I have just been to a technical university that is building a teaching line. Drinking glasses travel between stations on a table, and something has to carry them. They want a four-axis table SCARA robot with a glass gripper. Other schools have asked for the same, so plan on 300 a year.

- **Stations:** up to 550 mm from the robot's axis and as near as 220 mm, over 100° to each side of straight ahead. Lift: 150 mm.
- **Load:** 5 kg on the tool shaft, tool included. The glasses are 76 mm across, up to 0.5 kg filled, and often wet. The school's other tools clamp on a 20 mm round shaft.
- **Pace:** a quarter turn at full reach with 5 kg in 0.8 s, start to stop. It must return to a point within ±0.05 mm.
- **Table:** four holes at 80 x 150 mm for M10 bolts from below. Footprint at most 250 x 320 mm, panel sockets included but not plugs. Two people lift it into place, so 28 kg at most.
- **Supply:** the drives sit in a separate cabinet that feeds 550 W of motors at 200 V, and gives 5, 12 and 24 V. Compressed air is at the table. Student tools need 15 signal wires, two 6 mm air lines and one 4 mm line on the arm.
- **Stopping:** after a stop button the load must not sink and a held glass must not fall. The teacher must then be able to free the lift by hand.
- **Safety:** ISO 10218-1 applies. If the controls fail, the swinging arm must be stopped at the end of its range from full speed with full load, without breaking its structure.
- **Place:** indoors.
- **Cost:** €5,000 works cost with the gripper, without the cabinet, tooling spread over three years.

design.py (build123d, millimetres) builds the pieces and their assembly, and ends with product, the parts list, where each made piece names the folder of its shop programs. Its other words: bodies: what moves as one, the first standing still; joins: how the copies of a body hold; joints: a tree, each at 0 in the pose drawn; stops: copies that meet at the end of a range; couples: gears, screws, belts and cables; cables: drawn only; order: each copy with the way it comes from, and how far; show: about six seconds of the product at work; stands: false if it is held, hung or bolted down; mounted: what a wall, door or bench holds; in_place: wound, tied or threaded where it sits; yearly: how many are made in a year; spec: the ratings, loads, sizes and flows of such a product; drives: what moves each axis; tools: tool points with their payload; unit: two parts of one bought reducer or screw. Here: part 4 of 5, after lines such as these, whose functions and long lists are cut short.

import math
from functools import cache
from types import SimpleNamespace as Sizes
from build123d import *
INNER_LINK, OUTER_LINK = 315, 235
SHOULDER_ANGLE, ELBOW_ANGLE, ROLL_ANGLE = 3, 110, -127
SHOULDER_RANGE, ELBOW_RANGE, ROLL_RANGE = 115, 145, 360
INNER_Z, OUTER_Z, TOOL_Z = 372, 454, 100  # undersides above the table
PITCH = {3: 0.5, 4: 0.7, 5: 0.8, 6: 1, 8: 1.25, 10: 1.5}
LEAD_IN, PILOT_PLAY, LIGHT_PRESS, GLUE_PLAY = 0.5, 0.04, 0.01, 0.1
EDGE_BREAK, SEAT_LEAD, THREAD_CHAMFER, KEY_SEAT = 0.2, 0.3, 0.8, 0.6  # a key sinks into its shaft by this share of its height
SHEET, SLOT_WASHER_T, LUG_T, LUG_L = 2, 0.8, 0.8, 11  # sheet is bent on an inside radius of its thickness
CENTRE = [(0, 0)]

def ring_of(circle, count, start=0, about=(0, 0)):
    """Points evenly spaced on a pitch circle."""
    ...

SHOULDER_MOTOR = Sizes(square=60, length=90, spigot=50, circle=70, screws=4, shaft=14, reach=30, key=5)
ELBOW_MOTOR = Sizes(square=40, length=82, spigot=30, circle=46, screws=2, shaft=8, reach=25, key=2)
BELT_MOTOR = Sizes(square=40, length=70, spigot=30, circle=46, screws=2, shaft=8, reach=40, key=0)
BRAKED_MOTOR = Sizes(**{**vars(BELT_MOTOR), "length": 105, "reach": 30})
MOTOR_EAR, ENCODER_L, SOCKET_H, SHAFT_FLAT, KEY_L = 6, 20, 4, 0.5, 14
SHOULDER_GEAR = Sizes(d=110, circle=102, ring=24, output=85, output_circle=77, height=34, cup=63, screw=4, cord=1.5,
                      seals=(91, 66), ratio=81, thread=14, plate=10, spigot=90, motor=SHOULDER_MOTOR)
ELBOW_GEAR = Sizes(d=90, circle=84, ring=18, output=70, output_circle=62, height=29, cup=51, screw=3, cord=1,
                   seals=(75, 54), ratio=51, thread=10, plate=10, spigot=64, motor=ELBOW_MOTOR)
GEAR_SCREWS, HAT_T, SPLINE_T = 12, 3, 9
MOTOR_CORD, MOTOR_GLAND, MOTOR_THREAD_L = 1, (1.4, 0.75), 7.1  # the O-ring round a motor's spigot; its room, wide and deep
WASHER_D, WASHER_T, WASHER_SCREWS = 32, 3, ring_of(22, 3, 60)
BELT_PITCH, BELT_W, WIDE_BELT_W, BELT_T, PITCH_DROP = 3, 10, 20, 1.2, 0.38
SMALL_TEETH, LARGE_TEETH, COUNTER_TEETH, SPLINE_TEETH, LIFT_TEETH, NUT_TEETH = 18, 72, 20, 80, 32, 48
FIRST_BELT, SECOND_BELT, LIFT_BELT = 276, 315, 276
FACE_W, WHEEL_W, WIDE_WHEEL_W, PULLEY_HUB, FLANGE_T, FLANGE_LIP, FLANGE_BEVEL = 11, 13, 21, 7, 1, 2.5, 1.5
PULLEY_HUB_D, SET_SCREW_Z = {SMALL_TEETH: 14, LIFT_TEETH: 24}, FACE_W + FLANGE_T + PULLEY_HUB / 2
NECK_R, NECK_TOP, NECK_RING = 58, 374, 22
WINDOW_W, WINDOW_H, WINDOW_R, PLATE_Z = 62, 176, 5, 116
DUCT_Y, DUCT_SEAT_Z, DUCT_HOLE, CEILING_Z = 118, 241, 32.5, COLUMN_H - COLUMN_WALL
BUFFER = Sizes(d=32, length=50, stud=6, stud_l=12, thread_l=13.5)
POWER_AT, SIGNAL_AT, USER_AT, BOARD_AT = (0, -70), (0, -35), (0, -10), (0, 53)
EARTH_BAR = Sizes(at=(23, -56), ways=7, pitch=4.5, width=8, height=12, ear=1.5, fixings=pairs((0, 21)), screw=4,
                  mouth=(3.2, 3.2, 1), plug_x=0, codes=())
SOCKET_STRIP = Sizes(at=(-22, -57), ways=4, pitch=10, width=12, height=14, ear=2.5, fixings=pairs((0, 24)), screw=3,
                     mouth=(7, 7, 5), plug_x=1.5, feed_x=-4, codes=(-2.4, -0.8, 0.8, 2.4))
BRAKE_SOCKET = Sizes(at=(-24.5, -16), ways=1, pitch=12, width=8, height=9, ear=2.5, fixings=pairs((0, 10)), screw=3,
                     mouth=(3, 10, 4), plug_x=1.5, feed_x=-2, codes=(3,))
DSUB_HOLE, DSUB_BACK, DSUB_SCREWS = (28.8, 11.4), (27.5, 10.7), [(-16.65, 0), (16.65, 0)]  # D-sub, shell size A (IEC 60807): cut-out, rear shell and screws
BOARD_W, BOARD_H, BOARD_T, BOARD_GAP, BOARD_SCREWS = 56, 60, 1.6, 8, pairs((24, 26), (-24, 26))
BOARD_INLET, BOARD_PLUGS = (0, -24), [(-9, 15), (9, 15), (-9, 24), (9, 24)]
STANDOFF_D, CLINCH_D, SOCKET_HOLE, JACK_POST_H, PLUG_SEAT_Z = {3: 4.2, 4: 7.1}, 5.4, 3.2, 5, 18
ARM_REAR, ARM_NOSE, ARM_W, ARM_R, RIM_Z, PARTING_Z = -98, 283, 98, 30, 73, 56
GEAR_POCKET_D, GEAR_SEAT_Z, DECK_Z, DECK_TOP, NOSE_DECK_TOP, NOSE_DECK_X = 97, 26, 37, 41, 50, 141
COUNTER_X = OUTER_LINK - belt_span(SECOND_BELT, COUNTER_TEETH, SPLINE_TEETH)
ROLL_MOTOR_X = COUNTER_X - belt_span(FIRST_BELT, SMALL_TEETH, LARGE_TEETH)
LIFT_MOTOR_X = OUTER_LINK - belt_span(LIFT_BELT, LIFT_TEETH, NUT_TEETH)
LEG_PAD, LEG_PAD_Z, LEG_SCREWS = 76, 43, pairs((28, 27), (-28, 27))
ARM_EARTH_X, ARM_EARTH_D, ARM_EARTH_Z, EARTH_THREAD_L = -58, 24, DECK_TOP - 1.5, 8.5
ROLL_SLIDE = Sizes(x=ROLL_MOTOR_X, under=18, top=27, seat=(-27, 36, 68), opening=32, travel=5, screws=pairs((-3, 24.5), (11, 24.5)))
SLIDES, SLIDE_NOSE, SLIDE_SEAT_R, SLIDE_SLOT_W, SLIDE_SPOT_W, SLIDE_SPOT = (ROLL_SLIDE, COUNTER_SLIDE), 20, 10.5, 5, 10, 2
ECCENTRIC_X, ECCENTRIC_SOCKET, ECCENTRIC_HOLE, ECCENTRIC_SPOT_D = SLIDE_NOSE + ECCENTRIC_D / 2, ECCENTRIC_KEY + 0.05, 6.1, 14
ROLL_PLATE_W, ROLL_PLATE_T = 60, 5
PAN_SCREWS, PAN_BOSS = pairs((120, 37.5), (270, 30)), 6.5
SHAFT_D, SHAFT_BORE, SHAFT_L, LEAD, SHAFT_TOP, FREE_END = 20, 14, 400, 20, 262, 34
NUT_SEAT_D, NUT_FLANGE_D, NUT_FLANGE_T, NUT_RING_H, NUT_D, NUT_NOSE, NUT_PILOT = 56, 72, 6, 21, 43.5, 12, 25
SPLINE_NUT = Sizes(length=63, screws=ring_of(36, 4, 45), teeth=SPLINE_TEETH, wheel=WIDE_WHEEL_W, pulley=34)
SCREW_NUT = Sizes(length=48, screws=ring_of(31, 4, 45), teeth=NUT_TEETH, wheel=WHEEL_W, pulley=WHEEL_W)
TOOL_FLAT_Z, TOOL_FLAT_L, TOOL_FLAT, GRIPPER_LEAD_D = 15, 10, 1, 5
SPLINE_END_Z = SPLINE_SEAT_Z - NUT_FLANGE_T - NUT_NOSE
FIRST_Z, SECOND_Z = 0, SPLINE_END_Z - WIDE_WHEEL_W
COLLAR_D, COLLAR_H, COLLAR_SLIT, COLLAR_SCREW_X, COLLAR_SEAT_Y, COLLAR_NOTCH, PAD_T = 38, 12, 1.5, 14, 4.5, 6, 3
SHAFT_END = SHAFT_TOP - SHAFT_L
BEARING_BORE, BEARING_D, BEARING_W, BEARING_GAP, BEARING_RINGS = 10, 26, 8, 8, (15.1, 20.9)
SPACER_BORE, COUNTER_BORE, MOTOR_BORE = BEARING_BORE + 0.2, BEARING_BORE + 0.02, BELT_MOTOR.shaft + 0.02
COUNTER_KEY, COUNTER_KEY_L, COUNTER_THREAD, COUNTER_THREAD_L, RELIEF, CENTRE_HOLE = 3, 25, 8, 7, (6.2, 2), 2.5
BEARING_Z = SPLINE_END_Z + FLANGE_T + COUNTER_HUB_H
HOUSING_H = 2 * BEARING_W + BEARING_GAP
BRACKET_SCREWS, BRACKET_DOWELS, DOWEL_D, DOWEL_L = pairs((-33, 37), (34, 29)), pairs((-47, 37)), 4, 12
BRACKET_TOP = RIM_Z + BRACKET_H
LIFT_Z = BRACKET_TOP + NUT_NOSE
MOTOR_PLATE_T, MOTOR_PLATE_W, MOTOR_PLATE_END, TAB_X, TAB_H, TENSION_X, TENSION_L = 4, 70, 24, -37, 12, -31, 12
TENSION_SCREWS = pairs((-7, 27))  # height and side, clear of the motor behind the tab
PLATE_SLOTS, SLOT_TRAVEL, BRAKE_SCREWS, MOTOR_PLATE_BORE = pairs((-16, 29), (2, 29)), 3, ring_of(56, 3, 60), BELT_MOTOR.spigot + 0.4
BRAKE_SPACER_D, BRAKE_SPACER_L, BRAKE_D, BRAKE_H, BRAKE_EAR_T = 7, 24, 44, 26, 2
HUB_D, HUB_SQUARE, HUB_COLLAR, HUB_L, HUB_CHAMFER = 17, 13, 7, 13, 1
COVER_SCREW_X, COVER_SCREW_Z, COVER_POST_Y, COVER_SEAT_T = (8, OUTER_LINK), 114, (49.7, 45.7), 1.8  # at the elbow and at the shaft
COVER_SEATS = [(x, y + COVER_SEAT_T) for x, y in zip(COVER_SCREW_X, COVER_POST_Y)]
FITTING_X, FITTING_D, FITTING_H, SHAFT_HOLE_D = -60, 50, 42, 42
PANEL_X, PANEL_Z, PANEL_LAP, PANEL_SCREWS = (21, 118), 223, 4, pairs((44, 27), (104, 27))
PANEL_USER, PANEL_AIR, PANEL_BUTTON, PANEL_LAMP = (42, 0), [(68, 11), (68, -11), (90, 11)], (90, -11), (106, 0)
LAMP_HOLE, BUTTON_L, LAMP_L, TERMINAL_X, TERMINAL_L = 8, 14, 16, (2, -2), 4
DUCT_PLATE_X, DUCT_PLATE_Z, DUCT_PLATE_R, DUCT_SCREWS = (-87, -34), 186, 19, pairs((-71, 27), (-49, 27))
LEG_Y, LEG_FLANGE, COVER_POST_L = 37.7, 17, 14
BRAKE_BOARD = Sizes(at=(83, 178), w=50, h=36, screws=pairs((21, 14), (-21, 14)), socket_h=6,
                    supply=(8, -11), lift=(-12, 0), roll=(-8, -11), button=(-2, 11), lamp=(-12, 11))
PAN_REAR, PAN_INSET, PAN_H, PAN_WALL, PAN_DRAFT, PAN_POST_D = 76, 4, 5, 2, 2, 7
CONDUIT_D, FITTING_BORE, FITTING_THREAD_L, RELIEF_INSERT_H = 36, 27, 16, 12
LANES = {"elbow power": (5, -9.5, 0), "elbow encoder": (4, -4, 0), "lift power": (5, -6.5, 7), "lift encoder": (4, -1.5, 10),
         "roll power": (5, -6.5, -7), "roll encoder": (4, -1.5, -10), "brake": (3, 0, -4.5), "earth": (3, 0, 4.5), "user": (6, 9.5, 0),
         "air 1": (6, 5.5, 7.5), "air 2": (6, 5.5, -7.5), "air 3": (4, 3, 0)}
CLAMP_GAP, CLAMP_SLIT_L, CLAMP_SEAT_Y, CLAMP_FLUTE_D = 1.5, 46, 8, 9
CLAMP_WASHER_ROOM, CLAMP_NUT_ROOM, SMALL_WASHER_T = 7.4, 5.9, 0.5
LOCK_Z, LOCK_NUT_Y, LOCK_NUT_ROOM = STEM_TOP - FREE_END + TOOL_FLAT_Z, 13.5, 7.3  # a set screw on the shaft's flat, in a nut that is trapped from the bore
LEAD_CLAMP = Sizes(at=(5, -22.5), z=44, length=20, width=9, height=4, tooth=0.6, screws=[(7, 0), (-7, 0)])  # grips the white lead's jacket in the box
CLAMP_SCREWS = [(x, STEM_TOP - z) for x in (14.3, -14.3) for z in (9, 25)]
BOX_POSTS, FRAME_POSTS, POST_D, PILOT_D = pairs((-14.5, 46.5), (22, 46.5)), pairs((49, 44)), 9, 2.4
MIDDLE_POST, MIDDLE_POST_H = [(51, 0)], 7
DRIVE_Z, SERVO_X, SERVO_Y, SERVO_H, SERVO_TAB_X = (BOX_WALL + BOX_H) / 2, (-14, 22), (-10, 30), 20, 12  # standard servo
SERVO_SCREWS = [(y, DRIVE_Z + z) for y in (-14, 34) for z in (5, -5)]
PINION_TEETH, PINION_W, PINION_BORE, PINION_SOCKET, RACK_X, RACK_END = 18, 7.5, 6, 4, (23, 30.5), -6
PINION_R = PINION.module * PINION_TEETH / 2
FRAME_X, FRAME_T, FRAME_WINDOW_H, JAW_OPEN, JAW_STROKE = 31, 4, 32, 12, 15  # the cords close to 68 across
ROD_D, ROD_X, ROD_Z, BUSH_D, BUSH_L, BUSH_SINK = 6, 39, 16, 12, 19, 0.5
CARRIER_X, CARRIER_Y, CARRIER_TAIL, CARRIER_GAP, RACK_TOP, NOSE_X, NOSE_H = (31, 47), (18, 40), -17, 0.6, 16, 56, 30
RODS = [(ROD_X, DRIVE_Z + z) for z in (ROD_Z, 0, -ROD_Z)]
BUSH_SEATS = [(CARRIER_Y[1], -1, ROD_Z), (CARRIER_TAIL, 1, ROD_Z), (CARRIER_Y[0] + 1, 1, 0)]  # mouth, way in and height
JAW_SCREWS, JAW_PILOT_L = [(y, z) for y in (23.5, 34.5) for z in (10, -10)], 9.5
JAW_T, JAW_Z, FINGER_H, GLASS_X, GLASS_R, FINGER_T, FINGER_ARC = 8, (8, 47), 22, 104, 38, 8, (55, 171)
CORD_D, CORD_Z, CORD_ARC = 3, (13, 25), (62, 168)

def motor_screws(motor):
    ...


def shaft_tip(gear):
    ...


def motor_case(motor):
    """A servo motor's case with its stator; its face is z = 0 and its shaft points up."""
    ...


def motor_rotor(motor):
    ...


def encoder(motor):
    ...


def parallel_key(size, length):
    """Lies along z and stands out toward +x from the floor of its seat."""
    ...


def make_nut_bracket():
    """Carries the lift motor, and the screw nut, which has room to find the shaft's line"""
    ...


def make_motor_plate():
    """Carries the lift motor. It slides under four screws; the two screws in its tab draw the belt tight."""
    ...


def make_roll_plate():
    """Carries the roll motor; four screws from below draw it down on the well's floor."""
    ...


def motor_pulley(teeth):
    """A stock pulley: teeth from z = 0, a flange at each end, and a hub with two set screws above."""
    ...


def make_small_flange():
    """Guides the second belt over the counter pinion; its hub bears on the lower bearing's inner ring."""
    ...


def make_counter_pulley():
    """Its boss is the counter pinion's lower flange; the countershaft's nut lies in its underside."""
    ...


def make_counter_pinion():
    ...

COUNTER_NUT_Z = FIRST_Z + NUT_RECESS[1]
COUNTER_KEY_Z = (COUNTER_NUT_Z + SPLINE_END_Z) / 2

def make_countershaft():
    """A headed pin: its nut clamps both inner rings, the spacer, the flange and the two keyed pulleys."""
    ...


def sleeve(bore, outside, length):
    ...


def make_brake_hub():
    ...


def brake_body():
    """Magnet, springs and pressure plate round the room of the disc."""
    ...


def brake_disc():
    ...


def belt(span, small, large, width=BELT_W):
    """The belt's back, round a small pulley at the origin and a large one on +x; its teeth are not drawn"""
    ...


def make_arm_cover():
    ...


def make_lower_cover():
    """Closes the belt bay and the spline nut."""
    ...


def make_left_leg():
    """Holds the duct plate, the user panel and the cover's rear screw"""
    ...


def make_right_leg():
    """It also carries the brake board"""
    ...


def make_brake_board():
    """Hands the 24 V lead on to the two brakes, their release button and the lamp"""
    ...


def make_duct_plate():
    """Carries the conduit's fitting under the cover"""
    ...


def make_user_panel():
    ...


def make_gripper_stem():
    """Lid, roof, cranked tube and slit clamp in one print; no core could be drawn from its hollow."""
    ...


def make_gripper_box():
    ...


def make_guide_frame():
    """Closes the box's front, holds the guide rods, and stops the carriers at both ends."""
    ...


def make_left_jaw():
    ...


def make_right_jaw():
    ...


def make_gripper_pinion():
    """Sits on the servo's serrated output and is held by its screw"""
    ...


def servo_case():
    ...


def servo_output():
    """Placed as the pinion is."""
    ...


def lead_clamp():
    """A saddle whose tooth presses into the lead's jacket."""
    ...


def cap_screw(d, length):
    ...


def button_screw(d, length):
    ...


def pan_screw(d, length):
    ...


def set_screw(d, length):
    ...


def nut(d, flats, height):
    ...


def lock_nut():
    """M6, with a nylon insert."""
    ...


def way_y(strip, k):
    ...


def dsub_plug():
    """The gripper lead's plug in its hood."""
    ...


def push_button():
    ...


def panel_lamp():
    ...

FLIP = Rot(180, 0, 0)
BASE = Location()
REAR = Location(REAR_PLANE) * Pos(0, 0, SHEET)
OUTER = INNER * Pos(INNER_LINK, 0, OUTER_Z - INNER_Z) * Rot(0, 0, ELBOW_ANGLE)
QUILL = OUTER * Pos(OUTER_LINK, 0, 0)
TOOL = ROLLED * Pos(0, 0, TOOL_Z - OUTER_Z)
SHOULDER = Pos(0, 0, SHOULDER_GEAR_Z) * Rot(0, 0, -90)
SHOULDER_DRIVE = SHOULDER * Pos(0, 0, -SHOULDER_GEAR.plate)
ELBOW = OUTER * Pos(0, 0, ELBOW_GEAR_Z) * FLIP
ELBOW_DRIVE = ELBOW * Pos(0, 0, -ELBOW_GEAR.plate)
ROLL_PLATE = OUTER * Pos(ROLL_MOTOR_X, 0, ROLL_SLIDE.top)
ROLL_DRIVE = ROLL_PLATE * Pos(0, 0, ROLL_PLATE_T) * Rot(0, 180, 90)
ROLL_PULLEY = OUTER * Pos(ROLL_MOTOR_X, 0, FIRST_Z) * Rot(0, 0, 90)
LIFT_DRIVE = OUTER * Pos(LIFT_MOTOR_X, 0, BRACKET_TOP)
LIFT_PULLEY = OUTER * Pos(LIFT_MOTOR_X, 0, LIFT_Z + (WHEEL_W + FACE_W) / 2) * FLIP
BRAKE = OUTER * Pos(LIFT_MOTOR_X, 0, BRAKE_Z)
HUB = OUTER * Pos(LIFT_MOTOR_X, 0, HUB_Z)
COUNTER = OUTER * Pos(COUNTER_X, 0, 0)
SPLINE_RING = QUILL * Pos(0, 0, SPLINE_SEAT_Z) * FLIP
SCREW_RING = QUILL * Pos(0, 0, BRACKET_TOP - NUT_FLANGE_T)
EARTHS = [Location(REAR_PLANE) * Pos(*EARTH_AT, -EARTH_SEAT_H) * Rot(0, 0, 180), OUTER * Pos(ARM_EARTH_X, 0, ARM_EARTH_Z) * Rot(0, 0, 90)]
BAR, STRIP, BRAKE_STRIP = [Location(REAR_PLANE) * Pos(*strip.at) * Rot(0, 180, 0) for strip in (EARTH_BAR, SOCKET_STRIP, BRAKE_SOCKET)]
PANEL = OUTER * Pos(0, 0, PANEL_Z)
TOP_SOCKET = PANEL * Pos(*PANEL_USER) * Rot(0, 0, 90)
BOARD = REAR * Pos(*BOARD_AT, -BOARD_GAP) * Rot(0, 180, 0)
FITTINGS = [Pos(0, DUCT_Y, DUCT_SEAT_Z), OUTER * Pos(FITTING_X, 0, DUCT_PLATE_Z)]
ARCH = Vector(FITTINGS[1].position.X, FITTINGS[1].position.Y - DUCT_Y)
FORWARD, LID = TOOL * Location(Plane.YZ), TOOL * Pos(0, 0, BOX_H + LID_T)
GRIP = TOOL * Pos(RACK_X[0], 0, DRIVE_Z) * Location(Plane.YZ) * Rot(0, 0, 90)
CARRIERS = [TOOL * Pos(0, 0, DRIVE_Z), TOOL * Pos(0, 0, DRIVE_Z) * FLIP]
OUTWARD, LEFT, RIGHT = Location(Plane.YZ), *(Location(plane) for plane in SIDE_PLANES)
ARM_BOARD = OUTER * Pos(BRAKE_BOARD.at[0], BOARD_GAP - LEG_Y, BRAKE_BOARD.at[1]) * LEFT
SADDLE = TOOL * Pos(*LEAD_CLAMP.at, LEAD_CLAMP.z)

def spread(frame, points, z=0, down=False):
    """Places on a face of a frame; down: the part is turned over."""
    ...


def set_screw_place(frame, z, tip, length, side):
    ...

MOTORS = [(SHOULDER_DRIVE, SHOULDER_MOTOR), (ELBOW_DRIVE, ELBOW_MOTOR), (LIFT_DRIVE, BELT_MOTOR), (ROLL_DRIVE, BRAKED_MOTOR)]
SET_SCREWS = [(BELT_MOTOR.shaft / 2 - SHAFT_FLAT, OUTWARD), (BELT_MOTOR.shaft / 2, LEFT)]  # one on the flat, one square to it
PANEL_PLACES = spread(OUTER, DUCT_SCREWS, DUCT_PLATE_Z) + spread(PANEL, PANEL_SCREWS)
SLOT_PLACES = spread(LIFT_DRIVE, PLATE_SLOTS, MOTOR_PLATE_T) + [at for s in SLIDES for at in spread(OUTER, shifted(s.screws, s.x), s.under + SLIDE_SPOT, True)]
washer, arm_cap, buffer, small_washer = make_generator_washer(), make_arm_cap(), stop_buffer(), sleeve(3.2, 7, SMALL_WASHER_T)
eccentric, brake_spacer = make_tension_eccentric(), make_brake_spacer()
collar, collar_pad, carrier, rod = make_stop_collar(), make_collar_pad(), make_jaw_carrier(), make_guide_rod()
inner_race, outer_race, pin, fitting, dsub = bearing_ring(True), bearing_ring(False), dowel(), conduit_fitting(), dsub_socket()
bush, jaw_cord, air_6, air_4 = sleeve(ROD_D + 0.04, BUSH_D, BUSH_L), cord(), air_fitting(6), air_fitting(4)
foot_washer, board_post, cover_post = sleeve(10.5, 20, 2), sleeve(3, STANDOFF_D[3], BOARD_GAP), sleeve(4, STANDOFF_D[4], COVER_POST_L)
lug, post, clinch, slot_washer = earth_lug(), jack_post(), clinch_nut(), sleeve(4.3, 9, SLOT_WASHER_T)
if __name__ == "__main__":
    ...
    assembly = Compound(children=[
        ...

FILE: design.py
        COUNTER * make_countershaft(),  # Countershaft-1
        COUNTER * Pos(BEARING_BORE / 2 - KEY_SEAT * COUNTER_KEY, 0, COUNTER_KEY_Z) * parallel_key(COUNTER_KEY, COUNTER_KEY_L),  # Counter key-1
        COUNTER * Pos(0, 0, SPLINE_END_Z) * make_small_flange(),  # Small flange-1
        COUNTER * Pos(0, 0, SECOND_Z) * make_counter_pinion(),  # Counter pinion-1
        COUNTER * Pos(0, 0, FIRST_Z) * make_counter_pulley(),  # Counter pulley-1
        COUNTER * Pos(0, 0, COUNTER_NUT_Z) * FLIP * sleeve(8.4, 16, 1.6),  # Counter washer-1
        COUNTER * Pos(0, 0, COUNTER_NUT_Z - 1.6) * FLIP * nut(8, 13, 4),  # Counter nut-1
        *[OUTER * Pos(s.x + ECCENTRIC_X, 0, s.top) * eccentric for s in SLIDES],  # Tension eccentric
        *[OUTER * Pos(s.x + ECCENTRIC_X, 0, s.under + SLIDE_SPOT) * FLIP * lock_nut() for s in SLIDES],  # Eccentric nut
        ROLL_PLATE * make_roll_plate(),  # Roll plate-1
        LIFT_DRIVE * make_motor_plate(),  # Motor plate-1
        *[at * Pos(0, 0, SLOT_WASHER_T) * cap_screw(4, 12) for at in SLOT_PLACES[:8]],  # Motor plate screw
        *[at * cap_screw(4, TENSION_L) for at in spread(LIFT_DRIVE * Location(Plane.ZY), TENSION_SCREWS, TENSION_L - TENSION_X)],  # Tension screw
        *[at * cap_screw(4, 10) for frame, motor in MOTORS[2:] for at in spread(frame, motor_screws(motor), -MOTOR_EAR, True)],  # Belt motor screw
        ROLL_DRIVE * motor_case(BRAKED_MOTOR),  # Roll motor-1
        ROLL_DRIVE * motor_rotor(BRAKED_MOTOR),  # Roll rotor-1
        ROLL_DRIVE * encoder(BRAKED_MOTOR),  # Roll encoder-1
        ROLL_PULLEY * motor_pulley(SMALL_TEETH),  # Roll motor pulley-1
        OUTER * Pos(ROLL_MOTOR_X, 0, FIRST_Z + (FACE_W - BELT_W) / 2) * belt(COUNTER_X - ROLL_MOTOR_X, SMALL_TEETH, LARGE_TEETH),  # First roll belt-1
        COUNTER * Pos(0, 0, SECOND_Z + (WIDE_WHEEL_W - WIDE_BELT_W) / 2) * belt(OUTER_LINK - COUNTER_X, COUNTER_TEETH, SPLINE_TEETH, WIDE_BELT_W),  # Second roll belt-1
        QUILL * Pos(0, 0, RIM_Z) * make_nut_bracket(),  # Nut bracket-1
        *[at * pin for at in spread(QUILL, BRACKET_DOWELS, RIM_Z - DOWEL_L / 2)],  # Dowel
        *[at * cap_screw(5, 70) for at in spread(QUILL, BRACKET_SCREWS, BRACKET_TOP)],  # Bracket screw
        LIFT_DRIVE * motor_case(BELT_MOTOR),  # Lift motor-1
        LIFT_DRIVE * motor_rotor(BELT_MOTOR),  # Lift rotor-1
        LIFT_DRIVE * encoder(BELT_MOTOR),  # Lift encoder-1
        LIFT_PULLEY * motor_pulley(LIFT_TEETH),  # Lift motor pulley-1
        *[set_screw_place(LIFT_PULLEY, SET_SCREW_Z, tip, 6, side) * set_screw(3, 6) for tip, side in SET_SCREWS],  # Lift set screw
        *[set_screw_place(ROLL_PULLEY, SET_SCREW_Z, tip, 3, side) * set_screw(3, 3) for tip, side in SET_SCREWS],  # Roll set screw
        LIFT_DRIVE * Pos(0, 0, NUT_NOSE + (WHEEL_W - BELT_W) / 2) * belt(OUTER_LINK - LIFT_MOTOR_X, LIFT_TEETH, NUT_TEETH),  # Lift belt-1
        HUB * make_brake_hub(),  # Brake hub-1
        *[set_screw_place(HUB, HUB_COLLAR / 2, tip, 4, side) * set_screw(4, 4) for tip, side in SET_SCREWS],  # Hub set screw
        *[at * brake_spacer for at in spread(LIFT_DRIVE, BRAKE_SCREWS, MOTOR_PLATE_T)],  # Brake spacer
        BRAKE * brake_body(),  # Brake-1
        BRAKE * brake_disc(),  # Brake disc-1
        *[at * cap_screw(4, 30) for at in spread(BRAKE, BRAKE_SCREWS, BRAKE_EAR_T)],  # Brake screw
        OUTER * make_left_leg(),  # Left leg-1
        OUTER * make_right_leg(),  # Right leg-1
        *[at * cap_screw(4, 10) for at in spread(OUTER, LEG_SCREWS, LEG_PAD_Z + SHEET)],  # Leg screw
        *[OUTER * Pos(COVER_SCREW_X[0], 0, COVER_SCREW_Z) * side * Pos(0, 0, LEG_Y - SHEET) * cover_post for side in (LEFT, RIGHT)],  # Cover standoff
        *[at * board_post for at in spread(ARM_BOARD, BRAKE_BOARD.screws, -BOARD_GAP)],  # Board standoff
        ARM_BOARD * make_brake_board(),  # Brake board-1
        *[at * pan_screw(3, 8) for at in spread(ARM_BOARD, BRAKE_BOARD.screws, BOARD_T)],  # Board screw
        OUTER * Pos(0, 0, DUCT_PLATE_Z - SHEET) * make_duct_plate(),  # Duct plate-1
        PANEL * Pos(0, 0, -SHEET) * make_user_panel(),  # User panel-1
        *[at * Pos(0, 0, -2 * SHEET) * FLIP * clinch for at in PANEL_PLACES],  # Leg nut
        *[at * button_screw(4, 6) for at in PANEL_PLACES],  # Panel screw
        PANEL * Pos(*PANEL_BUTTON) * push_button(),  # Brake release button-1
        PANEL * Pos(*PANEL_LAMP) * panel_lamp(),  # Lamp-1
        *[at * nut(8, 13, 4) for at in spread(PANEL, (PANEL_BUTTON, PANEL_LAMP), -SHEET, True)],  # Panel nut
        TOP_SOCKET * dsub_plug(),  # Gripper plug-1
        *[at * pan_screw(3, 16) for at in spread(TOP_SOCKET, DSUB_SCREWS, PLUG_SEAT_Z)],  # Plug screw
        OUTER * make_arm_cover(),  # Arm cover-1
        *[OUTER * Pos(x, 0, COVER_SCREW_Z) * side * Pos(0, 0, y) * button_screw(4, 10) for side in (LEFT, RIGHT) for x, y in COVER_SEATS],  # Cover screw
        OUTER * make_lower_cover(),  # Lower cover-1
        *[at * button_screw(3, 12) for at in spread(OUTER, PAN_SCREWS, -PAN_H, True)],  # Lower cover screw
        TOOL * make_gripper_stem(),  # Gripper stem-1
        TOOL * RIGHT * Pos(0, LOCK_Z, LOCK_NUT_Y) * FLIP * Rot(0, 0, 30) * nut(4, 7, 3.2),  # Set screw nut-1
        set_screw_place(TOOL, LOCK_Z, SHAFT_D / 2 - TOOL_FLAT, 10, RIGHT) * set_screw(4, 10),  # Clamp set screw-1
        *[at * small_washer for side in (LEFT, RIGHT) for at in spread(TOOL * side, CLAMP_SCREWS, CLAMP_SEAT_Y)],  # Clamp washer
        *[at * cap_screw(3, 20) for at in spread(TOOL * LEFT, CLAMP_SCREWS, CLAMP_SEAT_Y + SMALL_WASHER_T)],  # Clamp screw
        *[at * nut(3, 5.5, 2.4) for at in spread(TOOL * RIGHT, CLAMP_SCREWS, CLAMP_SEAT_Y + SMALL_WASHER_T)],  # Clamp nut
        TOOL * make_gripper_box(),  # Gripper box-1
        SADDLE * lead_clamp(),  # Lead clamp-1
        *[at * pan_screw(2.9, 13) for at in spread(SADDLE, LEAD_CLAMP.screws, LEAD_CLAMP.height)],  # Lead clamp screw
        TOOL * make_guide_frame(),  # Guide frame-1
        *[at * small_washer for at in spread(LID, FRAME_POSTS + MIDDLE_POST)],  # Lid washer
        *[at * pan_screw(2.9, 13) for at in spread(LID, BOX_POSTS) + spread(LID, FRAME_POSTS, SMALL_WASHER_T) + spread(TOOL, FRAME_POSTS, 0, True)],  # Box screw
        *[at * pan_screw(2.9, 9.5) for at in spread(LID, MIDDLE_POST, SMALL_WASHER_T) + spread(TOOL, MIDDLE_POST, 0, True)],  # Middle lid screw
        TOOL * servo_case(),  # Gripper servo-1
        GRIP * servo_output(),  # Servo output-1
        *[at * pan_screw(2.9, 9.5) for at in spread(FORWARD, SERVO_SCREWS, SERVO_TAB_X + 2.5)],  # Servo screw
        GRIP * make_gripper_pinion(),  # Gripper pinion-1
        GRIP * Pos(0, 0, PINION_W) * pan_screw(3, 8),  # Pinion screw-1
        *[TOOL * Pos(x, 0, z) * LEFT * rod for x, z in RODS],  # Guide rod
        *[at * carrier for at in CARRIERS],  # Jaw carrier
        *[at * Pos(ROD_X, y + way * BUSH_SINK, z) * (LEFT if way > 0 else RIGHT) * bush for at in CARRIERS for y, way, z in BUSH_SEATS],  # Ball bush
        TOOL * make_left_jaw(),  # Left jaw-1
        TOOL * make_right_jaw(),  # Right jaw-1
        *[at * pan_screw(2.9, 16) for frame in CARRIERS for at in spread(frame * OUTWARD, JAW_SCREWS, NOSE_X + JAW_T)],  # Jaw screw
        *[TOOL * Pos(GLASS_X, side * JAW_OPEN, z) * turn * jaw_cord for side, turn in ((1, BASE), (-1, FLIP)) for z in CORD_Z],  # Jaw cord
    ])


# ================================================================ product
IVORY, GREY, LIME, BLACK = "#dcdccb paint", "#b4b5a4 plastic", "#d6e04e plastic", "#1c1c1c plastic"
DRIVE_UNITS = {
    "Shoulder": "AC servo motor 200 V 200 W 0.64 Nm, 60 flange, with flying leads, oil seal and 17-bit absolute encoder",
    "Elbow": "AC servo motor 200 V 150 W 0.48 Nm, 40 flange, with oil seal and 17-bit absolute encoder",
    "Lift": "AC servo motor 200 V 100 W 0.32 Nm, 40 flange, long shaft, with 17-bit absolute encoder",
    "Roll": "AC servo motor 200 V 100 W 0.32 Nm, 40 flange, long shaft, with 24 V 0.32 Nm holding brake and 17-bit absolute encoder"}
SCREW_UNIT = "ball screw spline 20 x 20, matched set of hollow shaft, rotary screw nut and rotary spline nut with retained balls"
BRAKE_UNIT, SERVO_UNIT = "spring-applied brake 24 V 6 W 0.5 Nm", "standard-size serial bus servo 12 V, 0.8 Nm rated, 2.4 Nm stall, steel gears, with current limit and position feedback"


def made(name, material, finish):
    return {name: {"folder": name.lower().replace(" ", "_"), "material": material, "finish": finish}}


def unit(name, finish, material, grams, threads=()):
    return {"bought": name, "finish": finish, "material": material, "grams": grams, **({"threads": list(threads)} if threads else {})}


def threads(points, d, start, end, male=False, pitch=None):
    return [{"male": male, "d": d, "pitch": pitch or PITCH[d], "from": [x, y, start], "to": [x, y, end]} for x, y in points]


def motor_pieces(joint, motor, grams):
    name, tip = DRIVE_UNITS[joint], threads(CENTRE, 4, motor.reach, motor.reach - 11) if motor.key else ()
    return {f"{joint} motor": unit(name, "black paint", "aluminium", grams[0]), f"{joint} rotor": unit(name, "steel", "steel", grams[1], tip),
            f"{joint} encoder": unit(name, "#a02020 plastic", "PBT", grams[2])}


def gear_pieces(joint, gear, size, grams):
    name, top, tip = f"strain wave reducer size {size}, {gear.ratio - 1}:1, hat type with cross-roller bearing", gear.height - SPLINE_T, shaft_tip(gear)
    return {f"{joint} flexspline": unit(name, "blackened steel", "steel", grams[0]),
            f"{joint} bearing outer ring": unit(name, "steel", "steel", grams[1]),
            f"{joint} bearing inner ring": unit(name, "steel", "steel", grams[2], threads(ring_of(gear.output_circle, GEAR_SCREWS), gear.screw, top, top - 12)),
            f"{joint} bearing seal": unit(name, "black rubber", "rubber NBR", 3),
            f"{joint} circular spline": unit(name, "blackened steel", "ductile iron", grams[3]),
            f"{joint} wave generator": unit(name, "steel", "steel", grams[4], threads(WASHER_SCREWS, 3, tip, tip - 9)),
            f"{joint} key": unit(f"parallel key DIN 6885 A {gear.motor.key}x{gear.motor.key}x{KEY_L}", "steel", "steel", round(0.1 * gear.motor.key ** 2, 1)),
            f"{joint} motor O-ring": {"bought": f"ORING {gear.motor.spigot}x{MOTOR_CORD}"},
            f"{joint} hat O-ring": {"bought": f"ORING {gear.seals[0]}x{gear.cord}"}, f"{joint} output O-ring": {"bought": f"ORING {gear.seals[1]}x{gear.cord}"}}


def pulley_piece(teeth, grams):
    bore, hub = MOTOR_BORE / 2 - LEAD_IN, PULLEY_HUB_D[teeth] / 2
    taps = [{"male": False, "d": 3, "pitch": PITCH[3], "from": [x * hub, y * hub, SET_SCREW_Z], "to": [x * bore, y * bore, SET_SCREW_Z]} for x, y in ((1, 0), (0, 1))]
    return unit(f"timing pulley S3M, {teeth} teeth, for {BELT_W} mm belt, flanged, bore {BELT_MOTOR.shaft} H7", "aluminium", "aluminium", grams, taps)


def nut_threads(n):
    return threads(n.screws, 4, NUT_FLANGE_T + NUT_NOSE, NUT_FLANGE_T + NUT_NOSE - 10)


def copies(name, first=1, last=None):
    return [f"{name}-{k}" for k in range(first, (last or first) + 1)]


def ones(*names):
    return [f"{name}-1" for name in names]


def point(frame, x=0, y=0, z=0):
    return [round(v, 3) for v in (frame * Pos(x, y, z)).position]


def way(frame, x=0, y=0, z=0):
    return [round(v, 6) for v in ((frame * Pos(x, y, z)).position - frame.position).normalized()]


ABOVE, BELOW, BEHIND = [0, 0, 1], [0, 0, -1], [0, 1, 0]


def put(names, side=ABOVE, travel=60):
    return {"put": [names] if isinstance(names, str) else names, "from": side, "travel": travel}


def first(*names):
    return {"put": list(names)}


def group(name, *steps):
    return {"group": name, "steps": list(steps)}


def motor_of(joint):
    return ones(f"{joint} motor", f"{joint} rotor", f"{joint} encoder")


def gear_of(joint):
    return ones(*(f"{joint} {part}" for part in ("flexspline", "bearing outer ring", "bearing seal", "bearing inner ring", "circular spline")))


def generator_of(joint, k):
    return [*ones(f"{joint} rotor", f"{joint} key", f"{joint} wave generator"), f"Generator washer-{k}", f"Generator centre screw-{k}", *copies("Generator screw", 3 * k - 2, 3 * k)]


def generator_steps(joint, k, side):
    return [put(f"{joint} wave generator-1", side), put(f"Generator washer-{k}", side),
            put([f"Generator centre screw-{k}", *copies("Generator screw", 3 * k - 2, 3 * k)], side), put(f"{joint} output O-ring-1", side)]


def hinge(name, on, moves, frame, limits=None, axis=ABOVE):
    return {"name": name, "type": "hinge", "on": on, "moves": moves, "at": point(frame), "axis": axis, **({"range": limits} if limits else {})}


def about(limit, drawn):
    return [-limit - drawn, limit - drawn]


def route(body, frame, *stations):
    """Points of a cable on one body: (x, y, z) and the way that it runs there."""
    return [[body, point(frame, *at), way(frame, *heading)] for at, heading in stations]


DN, UPW, FWD, AFT = (0, 0, -1), (0, 0, 1), (1, 0, 0), (-1, 0, 0)
OUT, IN = (0, 1, 0), (0, -1, 0)
ARCH_Z = OUTER_Z + DUCT_PLATE_Z + FITTING_H


def arch(a=0, b=0):
    """The way from the pedestal's fitting over the arch to the arm's, for a lead that lies (a, b) off the middle there."""
    along, offset = ARCH.normalized(), Vector(point(FITTINGS[1], a, b)) - Vector(point(FITTINGS[1]))
    inward = offset.dot(along)
    foot = Vector(0, DUCT_Y) + offset - 2 * inward * along
    crown = foot + along * (ARCH.length / 2 + inward)
    return [*route("pedestal", BASE, ((foot.X, foot.Y, DUCT_SEAT_Z + FITTING_H), UPW), ((foot.X, foot.Y, ARCH_Z - 20), UPW)),
            *route("inner arm", BASE, ((crown.X, crown.Y, ARCH_Z + ARCH.length / 2 + inward), tuple(along))),
            *route("outer arm", FITTINGS[1], ((a, b, FITTING_H), DN))]


def harness(name, finish, start, *stations, depth=50):
    """A lead from its plug on the connector plate, in a bight that lets the plate come off, through the conduit to its end in the outer arm."""
    d, *lane = LANES[name]
    over = arch(*lane)
    (x, y, _), (side, _, z) = over[0][1], start
    if z < PLATE_Z + BOARD_AT[1]:
        bight = [((side + x, y - depth, z + 35), UPW)]
    else:
        bight = [((2 * side, y, z - 25), DN), ((3 * side, y - 25, z - 55), IN), ((4 * side, y - 50, z - 30), UPW)]
    return {"d": d, "finish": finish, "through": [*route("pedestal", BASE, (start, IN), *bight, ((x, y, DUCT_SEAT_Z - 19), UPW)), *over,
                                                  *route("outer arm", OUTER, ((FITTING_X + lane[0], lane[1], DUCT_PLATE_Z - 19), DN), *stations)]}


def link(d, finish, start, end):
    """A short lead that arches between two terminals inside the connector plate."""
    chord = Vector(end) - Vector(start)
    crown = Vector(start) + chord / 2 + Vector(IN) * chord.length / 2
    return {"d": d, "finish": finish, "through": route("pedestal", BASE, (start, IN), (tuple(crown), tuple(chord)), (end, OUT))}


def strip_plug(frame, strip, k=0):
    return point(frame, strip.plug_x, way_y(strip, k), strip.height - strip.mouth[2])


def strip_feed(frame, strip, k=0, y=0):
    return point(frame, strip.feed_x, way_y(strip, k) + y, strip.height - 1)


def earth_way(k):
    return strip_plug(BAR, EARTH_BAR, k)


def strip_way(k):
    return strip_plug(STRIP, SOCKET_STRIP, k)


def power_pin(x, z):
    return point(REAR, POWER_AT[0] + x, POWER_AT[1] + z, -12)


def board_plug(at):
    return point(BOARD, *at, BOARD_T + 6)


def arm_socket(at, pin=0):
    """A socket of the brake board, in the outer arm's frame."""
    return BRAKE_BOARD.at[0] - at[0] + pin, BOARD_GAP + BOARD_T + BRAKE_BOARD.socket_h - LEG_Y, BRAKE_BOARD.at[1] + at[1]


def lug_end(body, frame):
    return route(body, frame, ((LUG_L, 0, 1.7), AFT))


def to_panel(at, dip, over, depth):
    """Dips under the duct plate, runs forward over the elbow motor, and rises into the user panel."""
    return ((-25, at[1], dip), FWD), ((at[0] - 28, at[1], over), FWD), ((*at, PANEL_Z - depth), UPW)


def sockets(face_z, motor, sign):
    """Heights of a motor's power and encoder sockets; sign is 1 if its body stands above its face."""
    return face_z + sign * (motor.length - ENCODER_L - 7), face_z + sign * (motor.length - 9)


SHOULDER_PLUGS, ELBOW_PLUGS = sockets(NECK_TOP, SHOULDER_MOTOR, -1), sockets(GEAR_SEAT_Z, ELBOW_MOTOR, 1)
LIFT_PLUGS, ROLL_PLUGS = sockets(BRACKET_TOP, BELT_MOTOR, -1), sockets(ROLL_SLIDE.top + ROLL_PLATE_T, BRAKED_MOTOR, 1)
PLUG = BELT_MOTOR.square / 2 + SOCKET_H
POWER, SIGNAL, EARTH, AIR_LINE = "orange rubber", "green rubber", "yellow rubber", "blue plastic"

LIFT_UP = SPLINE_END_Z - SPLINE_NUT.pulley - (SHAFT_END + FREE_END + COLLAR_H + PAD_T)
LIFT_DOWN = SHAFT_TOP - COLLAR_H - PAD_T - (LIFT_Z + WHEEL_W)
GRIP_TURN = math.degrees(JAW_STROKE / PINION_R)

product = {
    "name": "Four-axis SCARA robot, 550 mm reach, with glass gripper",
    "yearly": 300,
    "pieces": {
        **made("Base plate", "aluminium 6061-T6", "aluminium"),
        # The castings are A356-T6 (ASTM B26); the grade is listed without its temper
        **made("Pedestal", "aluminium A356", "#c9c8b4 paint"), **made("Inner arm", "aluminium A356", IVORY), **made("Outer arm", "aluminium A356", IVORY),
        **made("Arm cover", "ABS", GREY), **made("Lower cover", "ABS", "#4a4a46 plastic"), **made("Arm cap", "steel DC01", IVORY),
        **made("Connector plate", "steel DC01", IVORY), **made("User panel", "steel DC01", IVORY), **made("Duct plate", "steel DC01", "zinc steel"),
        **made("Left leg", "steel DC01", "zinc steel"), **made("Right leg", "steel DC01", "zinc steel"), **made("Motor plate", "mild steel S235", "zinc steel"),
        **made("Signal board", "FR4", "green plastic"), **made("Brake board", "FR4", "green plastic"), **made("Generator washer", "steel DC01", "blackened steel"),
        **made("Shoulder flange", "aluminium 6061-T6", "aluminium"), **made("Elbow flange", "aluminium 6061-T6", "aluminium"),
        **made("Nut bracket", "aluminium 6061-T6", "aluminium"), **made("Countershaft housing", "aluminium 6061-T6", "aluminium"),
        **made("Counter pinion", "aluminium 6061-T6", "aluminium"), **made("Roll plate", "mild steel S235", "zinc steel"),
        **made("Counter pulley", "aluminium 6061-T6", "aluminium"), **made("Spline nut pulley", "aluminium 6061-T6", "aluminium"),
        **made("Screw nut pulley", "aluminium 6061-T6", "aluminium"), **made("Small flange", "aluminium 6061-T6", "aluminium"),
        **made("Tension eccentric", "steel C45", "blackened steel"), **made("Brake spacer", "aluminium 6061-T6", "aluminium"),
        **made("Countershaft", "steel C45", "blackened steel"), **made("Bearing spacer", "free-cutting steel 11SMnPb30", "steel"),
        **made("Brake hub", "steel C45", "blackened steel"), **made("Stop collar", "steel C45", "nickel"),
        **made("Collar pad", "rubber NBR", "black rubber"), **made("Stop sleeve", "rubber NBR", "black rubber"),
        **made("Plate seal", "rubber NBR", "black rubber"),
        **made("Gripper stem", "PETG", LIME), **made("Gripper box", "PETG", LIME),
        **made("Guide frame", "PETG", BLACK), **made("Left jaw", "PETG", BLACK), **made("Right jaw", "PETG", BLACK), **made("Jaw carrier", "PA6", BLACK),
        **made("Gripper pinion", "brass C360", "brass"), **made("Guide rod", "hardened shaft steel", "steel"),
        **motor_pieces("Shoulder", SHOULDER_MOTOR, (560, 260, 80)), **motor_pieces("Elbow", ELBOW_MOTOR, (340, 120, 40)),
        **motor_pieces("Lift", BELT_MOTOR, (260, 100, 40)), **motor_pieces("Roll", BRAKED_MOTOR, (450, 120, 40)),
        **gear_pieces("Shoulder", SHOULDER_GEAR, 25, (130, 480, 370, 150, 180)), **gear_pieces("Elbow", ELBOW_GEAR, 20, (85, 250, 205, 105, 165)),
        "Shaft": unit(SCREW_UNIT, "steel", "hardened steel", 455), "Screw nut": unit(SCREW_UNIT, "steel", "bearing steel", 405, nut_threads(SCREW_NUT)),
        "Screw nut ring": unit(SCREW_UNIT, "steel", "bearing steel", 190), "Screw nut bearing": unit(SCREW_UNIT, "steel", "bearing steel", 25),
        "Spline nut bearing": unit(SCREW_UNIT, "steel", "bearing steel", 25),
        "Spline nut": unit(SCREW_UNIT, "steel", "bearing steel", 430, nut_threads(SPLINE_NUT)), "Spline nut ring": unit(SCREW_UNIT, "steel", "bearing steel", 190),
        "Brake": unit(BRAKE_UNIT, "blackened steel", "steel", 200), "Brake disc": unit(BRAKE_UNIT, "#6b5a45 plastic", "friction lining", 10),
        "Roll motor pulley": pulley_piece(SMALL_TEETH, 8), "Lift motor pulley": pulley_piece(LIFT_TEETH, 30),
        "First roll belt": unit(f"toothed belt S3M {FIRST_BELT} x {BELT_W}", "black rubber", "rubber CR", 6),
        "Second roll belt": unit(f"toothed belt S3M {SECOND_BELT} x {WIDE_BELT_W}", "black rubber", "rubber CR", 13),
        "Lift belt": unit(f"toothed belt S3M {LIFT_BELT} x {BELT_W}", "black rubber", "rubber CR", 6),
        "Counter key": unit(f"parallel key DIN 6885 A {COUNTER_KEY}x{COUNTER_KEY}x{COUNTER_KEY_L}", "steel", "steel", 1.7),
        "Power socket": unit("round panel socket, 19 ways, 250 V 10 A, with earth pin and flange seal, IP67 when plugged", "nickel", "zinc", 45),
        "Signal socket": unit("round panel socket, 19 ways, shielded, signal keying, with flange seal, IP67 when plugged", "nickel", "zinc", 45),
        "User socket": unit("D-sub 15 panel socket, sealed to IP67, with flange seal", "nickel", "steel", 9), "Gripper plug": unit("D-sub 15 plug with hood and cable clamp", "#8f8c92 plastic", "ABS", 22),
        "Large air fitting": unit("push-in bulkhead union for 6 mm tube", "white plastic", "PBT", 9, threads(CENTRE, 12, 0, -14, True, 1)),
        "Small air fitting": unit("push-in bulkhead union for 4 mm tube", "white plastic", "PBT", 6, threads(CENTRE, 10, 0, -14, True, 1)),
        "Conduit fitting": unit("swivel conduit fitting M32 x 1.5", BLACK, "PA6", 45, threads(CENTRE, 32, 0, -16, True, 1.5)),
        "Conduit nut": unit("lock nut M32 x 1.5", "nickel", "brass", 16, threads(CENTRE, 32, 0, 6, False, 1.5)),
        "Strain relief": unit("split multi-hole strain relief grommet for M32 fittings", "black rubber", "rubber NBR", 5),
        "Shaft grommet": unit("smooth cable guide bush for a 14 hole, bore 10", "black plastic", "PA6", 1.2),
        "Lead clamp": unit("strain relief saddle for 5 mm cable, holes 14 apart", "white plastic", "PA6", 0.6),
        "Stop buffer": unit(f"polyurethane stop buffer {BUFFER.d} x {BUFFER.length}, 90 Shore A, with M{BUFFER.stud} stud", "#c8c2a4 plastic", "polyurethane", 60, threads(CENTRE, BUFFER.stud, 0, -BUFFER.stud_l, True)),
        "Earth bar": unit("earth terminal bar, 7 push-in ways for 0.5 to 2.5 mm2", "tin", "brass", 18),
        "Socket strip": unit("terminal strip with 4 square four-way sockets, coded A to D, 250 V 8 A", "white plastic", "PA6 V0", 12),
        "Brake socket": unit("keyed single-row four-way socket, 2.5 pitch, 50 V 3 A", BLACK, "PA6 V0", 2),
        "Earth lug": unit("toothed ring terminal M4, 1.5 mm2", "tin", "copper", 1),
        "Jack post": unit("D-sub jack post M3", "nickel", "brass", 1, threads(CENTRE, 3, 0, -6, True) + threads(CENTRE, 3, JACK_POST_H, 0.4)),
        "Lamp": unit("panel LED lamp 24 V 0.3 W, M8", "orange plastic", "PC", 3, threads(CENTRE, 8, 0, -LAMP_L, True, 1)),
        "Brake release button": unit("panel push button 24 V 1 A, M8", BLACK, "PBT", 4, threads(CENTRE, 8, 0, -BUTTON_L, True, 1)),
        "Gripper servo": unit(SERVO_UNIT, BLACK, "PA6", 50), "Servo output": unit(SERVO_UNIT, "steel", "steel", 5, threads(CENTRE, 3, PINION_SOCKET, PINION_SOCKET - 7)),
        "Ball bush": unit("linear ball bush LM6UU", "steel", "bearing steel", 8), "Jaw cord": unit("rubber cord 3 mm", "black rubber", "rubber NBR", 0.6),
        **{name: {"bought": size} for name, size in {
            "Foot bolt": "ISO4762 M10x30", "Foot dowel": "ISO2338 6x16", "Foot washer": "ISO7089 M10", "Plate screw": "ISO7380 M4x10", "Socket screw": "ISO7045 M3x8", "Board screw": "ISO7045 M3x8",
            "Large fitting nut": "ISO4035 M12x1", "Small fitting nut": "ISO4035 M10x1", "Panel nut": "ISO4035 M8x1",
            "Board standoff": "STANDOFF M3x8", "Cover standoff": "STANDOFF M4x14", "Leg nut": "CLINCH M4", "Socket nut": "ISO4032 M3", "Plug screw": "ISO7045 M3x16",
            "Earth stud": "STUD M4x10", "Earth nut": "ISO4032 M4", "Earth screw": "ISO7380 M4x8", "Slot washer": "ISO7089 M4",
            "Set screw nut": "ISO4032 M4", "Clamp washer": "ISO7089 M3", "Lead clamp screw": "TAPPING 2.9x13", "Stop washer": "ISO7089 M10",
            "Clamp set screw": "ISO4026 M4x10", "Middle lid screw": "TAPPING 2.9x9.5", "Lid washer": "ISO7089 M3", "Eccentric nut": "ISO7040 M6",
            "Shoulder gear screw": "ISO4762 M4x45", "Shoulder output screw": "ISO4762 M4x30", "Elbow gear screw": "ISO4762 M3x35", "Elbow output screw": "ISO4762 M3x30",
            "Generator centre screw": "ISO4762 M4x12", "Generator screw": "ISO4762 M3x10", "Joint motor screw": "ISO4762 M4x12", "Belt motor screw": "ISO4762 M4x10",
            "Cap screw": "ISO7380 M3x8", "Stop bolt": "ISO4762 M10x20", "Nut ring screw": "ISO4762 M4x14", "Collar screw": "ISO4762 M4x14",
            "Spline pulley screw": "ISO4762 M4x35", "Screw pulley screw": "ISO4762 M4x16", "Lift set screw": "ISO4026 M3x6", "Roll set screw": "ISO4026 M3x3",
            "Housing screw": "ISO4762 M4x16", "Bearing outer ring": "BEARING 6000", "Bearing inner ring": "BEARING 6000", "Counter washer": "ISO7089 M8", "Counter nut": "ISO4035 M8",
            "Motor plate screw": "ISO4762 M4x12", "Tension screw": "ISO4762 M4x12", "Hub set screw": "ISO4026 M4x4", "Brake screw": "ISO4762 M4x30",
            "Dowel": "ISO2338 4x12", "Bracket screw": "ISO4762 M5x70", "Leg screw": "ISO4762 M4x10", "Panel screw": "ISO7380 M4x6", "Cover screw": "ISO7380 M4x10",
            "Lower cover screw": "ISO7380 M3x12", "Clamp screw": "ISO4762 M3x20", "Clamp nut": "ISO4032 M3", "Box screw": "TAPPING 2.9x13",
            "Servo screw": "TAPPING 2.9x9.5", "Jaw screw": "TAPPING 2.9x16", "Pinion screw": "ISO7045 M3x8"}.items()},
    },
    "bodies": {
        "pedestal": ["Pedestal-1"],
        "shoulder rotor": generator_of("Shoulder", 1),
        "inner arm": [*ones("Inner arm", "Shoulder bearing inner ring", "Shoulder circular spline", "Shoulder output O-ring", "Elbow bearing inner ring",
                            "Elbow circular spline", "Elbow output O-ring"), *copies("Shoulder output screw", 1, GEAR_SCREWS), *copies("Elbow output screw", 1, GEAR_SCREWS),
                      *copies("Arm cap", 1, 2), *copies("Cap screw", 1, 8), *ones("Stop bolt", "Stop sleeve")],
        "outer arm": [*ones("Outer arm", "Elbow flange", "Elbow motor", "Elbow encoder", "Elbow flexspline", "Elbow bearing outer ring", "Elbow bearing seal", "Elbow hat O-ring",
                            "Spline nut ring", "Screw nut ring", "Countershaft housing", "Roll motor", "Roll encoder", "Lift motor", "Lift encoder", "Nut bracket", "Brake",
                            "First roll belt", "Second roll belt", "Lift belt", "Left leg", "Right leg", "Duct plate", "User panel", "Brake release button", "Lamp",
                            "Gripper plug", "Arm cover", "Lower cover", "Elbow motor O-ring", "Motor plate", "Roll plate", "Brake board", "Stop washer"),
                      *copies("Board standoff", 5, 8), *copies("Board screw", 5, 8),
                      "Stop bolt-2", "User socket-2", "Conduit fitting-2", "Conduit nut-2", "Strain relief-2", "Small air fitting-2", "Small fitting nut-2",
                      *copies("Large air fitting", 3, 4), *copies("Large fitting nut", 3, 4), *copies("Joint motor screw", 5, 6),
                      *copies("Jack post", 3, 4), *copies("Socket nut", 11, 12), "Earth lug-2", "Earth screw-2",
                      *[c for name, count in (("Elbow gear screw", GEAR_SCREWS), ("Nut ring screw", 12), ("Housing screw", 4), ("Bearing outer ring", 2), ("Tension eccentric", 2), ("Eccentric nut", 2),
                                              ("Motor plate screw", 8), ("Tension screw", 2), ("Belt motor screw", 4), ("Dowel", 2), ("Bracket screw", 4), ("Brake spacer", 3),
                                              ("Brake screw", 3), ("Panel nut", 2), ("Leg screw", 4), ("Cover standoff", 2), ("Panel screw", 8), ("Cover screw", 4), ("Lower cover screw", 4),
                                              ("Slot washer", 12), ("Leg nut", 8), ("Plug screw", 2))
                        for c in copies(name, 1, count)]],
        "elbow rotor": generator_of("Elbow", 2),
        "lift rotor": [*ones("Lift rotor", "Lift motor pulley", "Brake hub", "Brake disc"), *copies("Lift set screw", 1, 2), *copies("Hub set screw", 1, 2)],
        "screw nut": [*ones("Screw nut", "Screw nut bearing", "Screw nut pulley"), *copies("Screw pulley screw", 1, 4)],
        "roll rotor": [*ones("Roll rotor", "Roll motor pulley"), *copies("Roll set screw", 1, 2)],
        "countershaft": [*ones("Countershaft", "Counter key", "Counter pulley", "Bearing spacer", "Counter washer", "Counter nut", "Counter pinion", "Small flange"), *copies("Bearing inner ring", 1, 2)],
        "spline nut": [*ones("Spline nut", "Spline nut bearing", "Spline nut pulley"), *copies("Spline pulley screw", 1, 4)],
        "shaft": [*ones("Shaft", "Shaft grommet", "Gripper stem", "Set screw nut", "Clamp set screw", "Lead clamp", "Gripper box", "Guide frame", "Gripper servo"),
                  *[c for name, count in (("Stop collar", 2), ("Collar pad", 2), ("Collar screw", 2), ("Clamp screw", 4), ("Clamp nut", 4), ("Box screw", 8), ("Servo screw", 4),
                                          ("Guide rod", 3), ("Middle lid screw", 2), ("Lid washer", 3), ("Clamp washer", 8), ("Lead clamp screw", 2)) for c in copies(name, 1, count)]],
        "pinion": ones("Servo output", "Gripper pinion", "Pinion screw"),
        "left jaw": ["Left jaw-1", "Jaw carrier-1", *copies("Ball bush", 1, 3), *copies("Jaw screw", 1, 4), *copies("Jaw cord", 1, 2)],
        "right jaw": ["Right jaw-1", "Jaw carrier-2", *copies("Ball bush", 4, 6), *copies("Jaw screw", 5, 8), *copies("Jaw cord", 3, 4)],
    },
    # Screws in metal go in with thread-locking compound; those of the two covers and of the gripper's plug bear on plastic, and go in dry.
    "joins": [
        ["Plate seal-1", "Connector plate-1", "glue"],
        *[[f"Earth stud-{k}", "Connector plate-1", "press"] for k in (1, 2)], *[[f"Leg nut-{k}", "Left leg-1" if k % 2 else "Right leg-1", "press"] for k in range(1, 9)],
        *[[f"Board standoff-{k}", "Connector plate-1" if k < 5 else "Right leg-1", "press"] for k in range(1, 9)],
        ["Cover standoff-1", "Left leg-1", "press"], ["Cover standoff-2", "Right leg-1", "press"],
        ["Stop sleeve-1", "Stop bolt-1", "press"], *[[f"Dowel-{k}", "Outer arm-1", "press"] for k in (1, 2)],
        *[[f"Foot dowel-{k}", "Base plate-1", "press"] for k in (1, 2)],
        *[[f"Bearing outer ring-{k}", "Countershaft housing-1", "press"] for k in (1, 2)],
        *[[f"Stop collar-{k}", "Shaft-1", "clamp"] for k in (1, 2)], *[[f"Collar pad-{k}", f"Stop collar-{k}", "glue"] for k in (1, 2)],
        *[[f"Strain relief-{k}", f"Conduit fitting-{k}", "press"] for k in (1, 2)],
        ["Shaft grommet-1", "Shaft-1", "press"], ["Gripper stem-1", "Shaft-1", "clamp"],
        *[[f"Ball bush-{k}", f"Jaw carrier-{(k + 2) // 3}", "glue"] for k in range(1, 7)],
        *[[f"Jaw cord-{k}", "Left jaw-1" if k < 3 else "Right jaw-1", "glue"] for k in range(1, 5)]],
    "joints": [
        hinge("shoulder", "pedestal", "inner arm", SHOULDER * Pos(0, 0, 12), about(SHOULDER_RANGE, SHOULDER_ANGLE)),
        hinge("elbow", "inner arm", "outer arm", ELBOW * Pos(0, 0, 10), about(ELBOW_RANGE, ELBOW_ANGLE)),
        hinge("roll", "outer arm", "spline nut", SPLINE_RING, about(ROLL_RANGE, ROLL_ANGLE)),
        {"name": "lift", "type": "slide", "on": "spline nut", "moves": "shaft", "at": point(SPLINE_RING), "axis": ABOVE, "range": [-LIFT_DOWN, LIFT_UP]},  # pad to pad; 170 of it is used
        hinge("shoulder rotor", "pedestal", "shoulder rotor", SHOULDER_DRIVE), hinge("elbow rotor", "outer arm", "elbow rotor", ELBOW_DRIVE),
        hinge("screw nut", "outer arm", "screw nut", SCREW_RING), hinge("lift rotor", "outer arm", "lift rotor", LIFT_DRIVE),
        hinge("countershaft", "outer arm", "countershaft", COUNTER * Pos(0, 0, BEARING_Z + HOUSING_H / 2)), hinge("roll rotor", "outer arm", "roll rotor", ROLL_DRIVE),
        hinge("grip", "shaft", "pinion", GRIP, [0, GRIP_TURN], way(TOOL, 1)),
        *[{"name": name, "type": "slide", "on": "shaft", "moves": name, "at": point(at, ROD_X, sum(CARRIER_Y) / 2), "axis": way(at, 0, -1), "range": [0, JAW_STROKE]}
          for name, at in zip(("left jaw", "right jaw"), CARRIERS)]],
    "stops": [{"joint": "lift", "at": LIFT_UP, "between": ["Collar pad-1", "Spline nut pulley-1"]},
              {"joint": "lift", "at": -LIFT_DOWN, "between": ["Collar pad-2", "Screw nut pulley-1"]},
              *[{"joint": name, "at": at, "between": [f"Jaw carrier-{k}", "Guide frame-1"]} for k, name in ((1, "left jaw"), (2, "right jaw")) for at in (0, JAW_STROKE)]],
    "couples": [
        {"follows": "shoulder rotor", "drive": "shoulder", "ratio": SHOULDER_GEAR.ratio, "between": ones("Shoulder wave generator", "Shoulder circular spline"), "unit": True},
        {"follows": "elbow rotor", "drive": "elbow", "ratio": -ELBOW_GEAR.ratio, "between": ones("Elbow wave generator", "Elbow circular spline"), "unit": True},
        {"follows": "screw nut", "drive": "lift", "ratio": -360 / LEAD, "between": ones("Screw nut", "Shaft"), "unit": True},
        {"follows": "lift rotor", "drive": "screw nut", "between": ones("Lift motor pulley", "Screw nut pulley"), "belt": "Lift belt-1"},
        {"follows": "countershaft", "drive": "roll", "between": ones("Counter pinion", "Spline nut pulley"), "belt": "Second roll belt-1"},
        {"follows": "roll rotor", "drive": "countershaft", "between": ones("Roll motor pulley", "Counter pulley"), "belt": "First roll belt-1"},
        *[{"follows": name, "drive": "grip", "ratio": math.radians(PINION_R), "between": [f"Jaw carrier-{k}", "Gripper pinion-1"]} for k, name in ((1, "left jaw"), (2, "right jaw"))]],
    # Rated: motor torque x ratio x efficiency (0.75 strain wave, 0.83 belt and ball screw, 0.9 two belts); speeds at 5000 rpm.
    # Peak is three times rated; the roll amplifier is limited to twice, which is 240 N in the second belt. The servo's peak is its stall;
    # it closes until its current limit of 0.8 A holds the glass with 0.75 N m, 33 N a jaw, whatever the glass's size, and reports where it stopped.
    # That keeps a wet glass (friction 0.3) with 20 N, where a lift stop asks 15 N, and holds the jaws shut against 67 N, where a roll stop asks 50 N.
    # The shaft's weight would screw it down through either nut, so both the lift and the roll motor are braked.
    "drives": [
        {"joint": "shoulder", "by": ones("Shoulder motor", "Shoulder rotor"), "rated": 38, "peak": 114, "speed": 370},
        {"joint": "elbow", "by": ones("Elbow motor", "Elbow rotor"), "rated": 18, "peak": 54, "speed": 588},
        {"joint": "lift", "by": ones("Lift motor", "Lift rotor"), "rated": 125, "peak": 375, "speed": 1100, "brake": True, "with": "roll"},
        {"joint": "roll", "by": ones("Roll motor", "Roll rotor"), "rated": 4.6, "peak": 9.2, "speed": 1870, "brake": True},
        {"joint": "grip", "by": ones("Gripper servo", "Servo output"), "rated": 0.8, "peak": 2.4, "speed": 300}],
    "tools": [{"on": "Shaft-1", "at": point(QUILL, 0, 0, SHAFT_END), "payload_kg": 5},
              {"on": "Gripper box-1", "at": point(TOOL, GLASS_X, 0, JAW_Z[0] + FINGER_H / 2), "payload_kg": 0.5}],
    # Rails, all from the controller's cabinet. On a stop button's two channels the amplifiers brake at peak torque; then the contactor opens and the brakes drop.
    # Without power, relays short the motors' windings, so that shoulder and elbow don't coast. The buffers and the stop sleeve take what is left of an overrun.
    # The cabinet, which is left out, holds the breaker, the rails' fuses and the amplifiers' overload trips:
    #   4 x 200 V three-phase and earth, one servo amplifier each, power socket (10 A): shoulder 1.6 A (5 peak), elbow 1.2 A (3.6), lift 0.9 A (2.8), roll 0.9 A (1.8); orange, 4 x 0.5 mm2.
    #   Earth: one 1.5 mm2 lead from the power socket's leading pin to the earth bar, whose studs bond the plate; from it, one way each to the four motors, the pedestal and the outer arm.
    #   Both earth leads hang in longer bights than any other lead, so that they are the last to go taut when the connector plate is drawn off.
    #   24 V 0.6 A, power socket, by the brake socket and one black lead of four cores (24 V, 0 V, brake output, lamp output) to the brake board. From there two cores each
    #   to the lift brake and the roll motor's brake (0.25 A each), to the lamp, and to the release button, which bridges 24 V to both coils.
    #   5 V 0.6 A and four serial pairs, signal socket, to the signal board; from there green leads to the four encoders, with 3.6 V from the board's cell behind a resistor and a diode.
    #   12 V 2.5 A and the servo's serial line, from the line's controller on three of the 15 user wires. This rail is buffered and lies ahead of the contactor, so a stop keeps the grip.
    #   The white lead is a torsion cable (450 degrees each way in 0.5 m), clamped in the D-sub's hood and in the gripper's box; the roll axis's 360 degrees spread over the 0.8 m between.
    # The shoulder motor and its encoder come with flying leads, which hang down the neck and plug in at the connector plate.
    # Each lead ends in a keyed plug, of which only the socket is drawn
    "cables": [
        {"d": CONDUIT_D, "finish": "#2a2a2c plastic", "through": arch()},
        {"d": 5, "finish": POWER, "through": route("pedestal", BASE, (strip_way(0), IN), ((16, 70, 35), IN), ((9, 33, 80), UPW), ((9, 33, SHOULDER_PLUGS[0]), UPW))},
        {"d": 4, "finish": SIGNAL, "through": route("pedestal", BASE, (board_plug(BOARD_PLUGS[0]), IN), ((-12, 105, 150), DN), ((-9, 70, 115), IN), ((0, 36, 150), UPW), ((0, 36, SHOULDER_PLUGS[1]), UPW))},
        *[{"d": d, "finish": SIGNAL, "through": route("pedestal", BASE, (point(REAR, SIGNAL_AT[0] + x, SIGNAL_AT[1], -12), IN), ((10 - x, 96, 114), UPW),
                                                      (board_plug((BOARD_INLET[0] - x, BOARD_INLET[1])), OUT))} for d, x in ((3, 7), (5, -3))],  # the 5 V pair; the serial pairs
        *[link(3, POWER, power_pin(*pin), strip_feed(STRIP, SOCKET_STRIP, k, -2)) for k, pin in enumerate(((3, -7), (3, -3), (1, 1), (-3, 3)))],
        link(3, "black rubber", power_pin(-1, 7), strip_feed(BRAKE_STRIP, BRAKE_SOCKET)),
        link(3, EARTH, power_pin(5, 5), earth_way(0)),
        *[link(2, EARTH, earth_way(k + 1), strip_feed(STRIP, SOCKET_STRIP, k, 2)) for k in range(4)],
        {"d": 3, "finish": EARTH, "through": [*route("pedestal", BASE, (earth_way(5), IN), ((-34, 60, 45), IN), ((-36, 30, 70), UPW), ((-34, 60, 95), OUT), ((-14, 144, 91), OUT)),
                                              *lug_end("pedestal", EARTHS[0])]},
        harness("earth", EARTH, earth_way(6), ((FITTING_X, 14, 125), DN), ((ARM_EARTH_X, 25, 60), DN), ((ARM_EARTH_X, LUG_L, ARM_EARTH_Z + 1.7), IN), depth=105),
        harness("elbow power", POWER, strip_way(1), ((FITTING_X - 9.5, 0, 115), DN), ((-PLUG, 0, ELBOW_PLUGS[0]), FWD)),
        harness("elbow encoder", SIGNAL, board_plug(BOARD_PLUGS[1]), ((FITTING_X - 4, 0, 125), DN), ((-PLUG, 0, ELBOW_PLUGS[1]), FWD)),
        harness("lift power", POWER, strip_way(2), ((-25, 27, 112), (1, 0, -0.4)), ((60, 28, LIFT_PLUGS[0]), FWD), ((112, 28, LIFT_PLUGS[0]), FWD),
                ((LIFT_MOTOR_X - PLUG, 6, LIFT_PLUGS[0]), IN)),
        harness("lift encoder", SIGNAL, board_plug(BOARD_PLUGS[2]), ((-25, 28, 100), (1, 0, -0.7)), ((60, 28, LIFT_PLUGS[1]), FWD), ((112, 28, LIFT_PLUGS[1]), FWD),
                ((LIFT_MOTOR_X - PLUG, 6, LIFT_PLUGS[1]), IN)),
        harness("roll power", POWER, strip_way(3), ((-25, -27, 122), FWD), ((ROLL_MOTOR_X - 6, -PLUG, ROLL_PLUGS[0]), FWD)),
        harness("roll encoder", SIGNAL, board_plug(BOARD_PLUGS[3]), ((-25, -25, 134), FWD), ((ROLL_MOTOR_X - 6, -PLUG, ROLL_PLUGS[1]), FWD)),
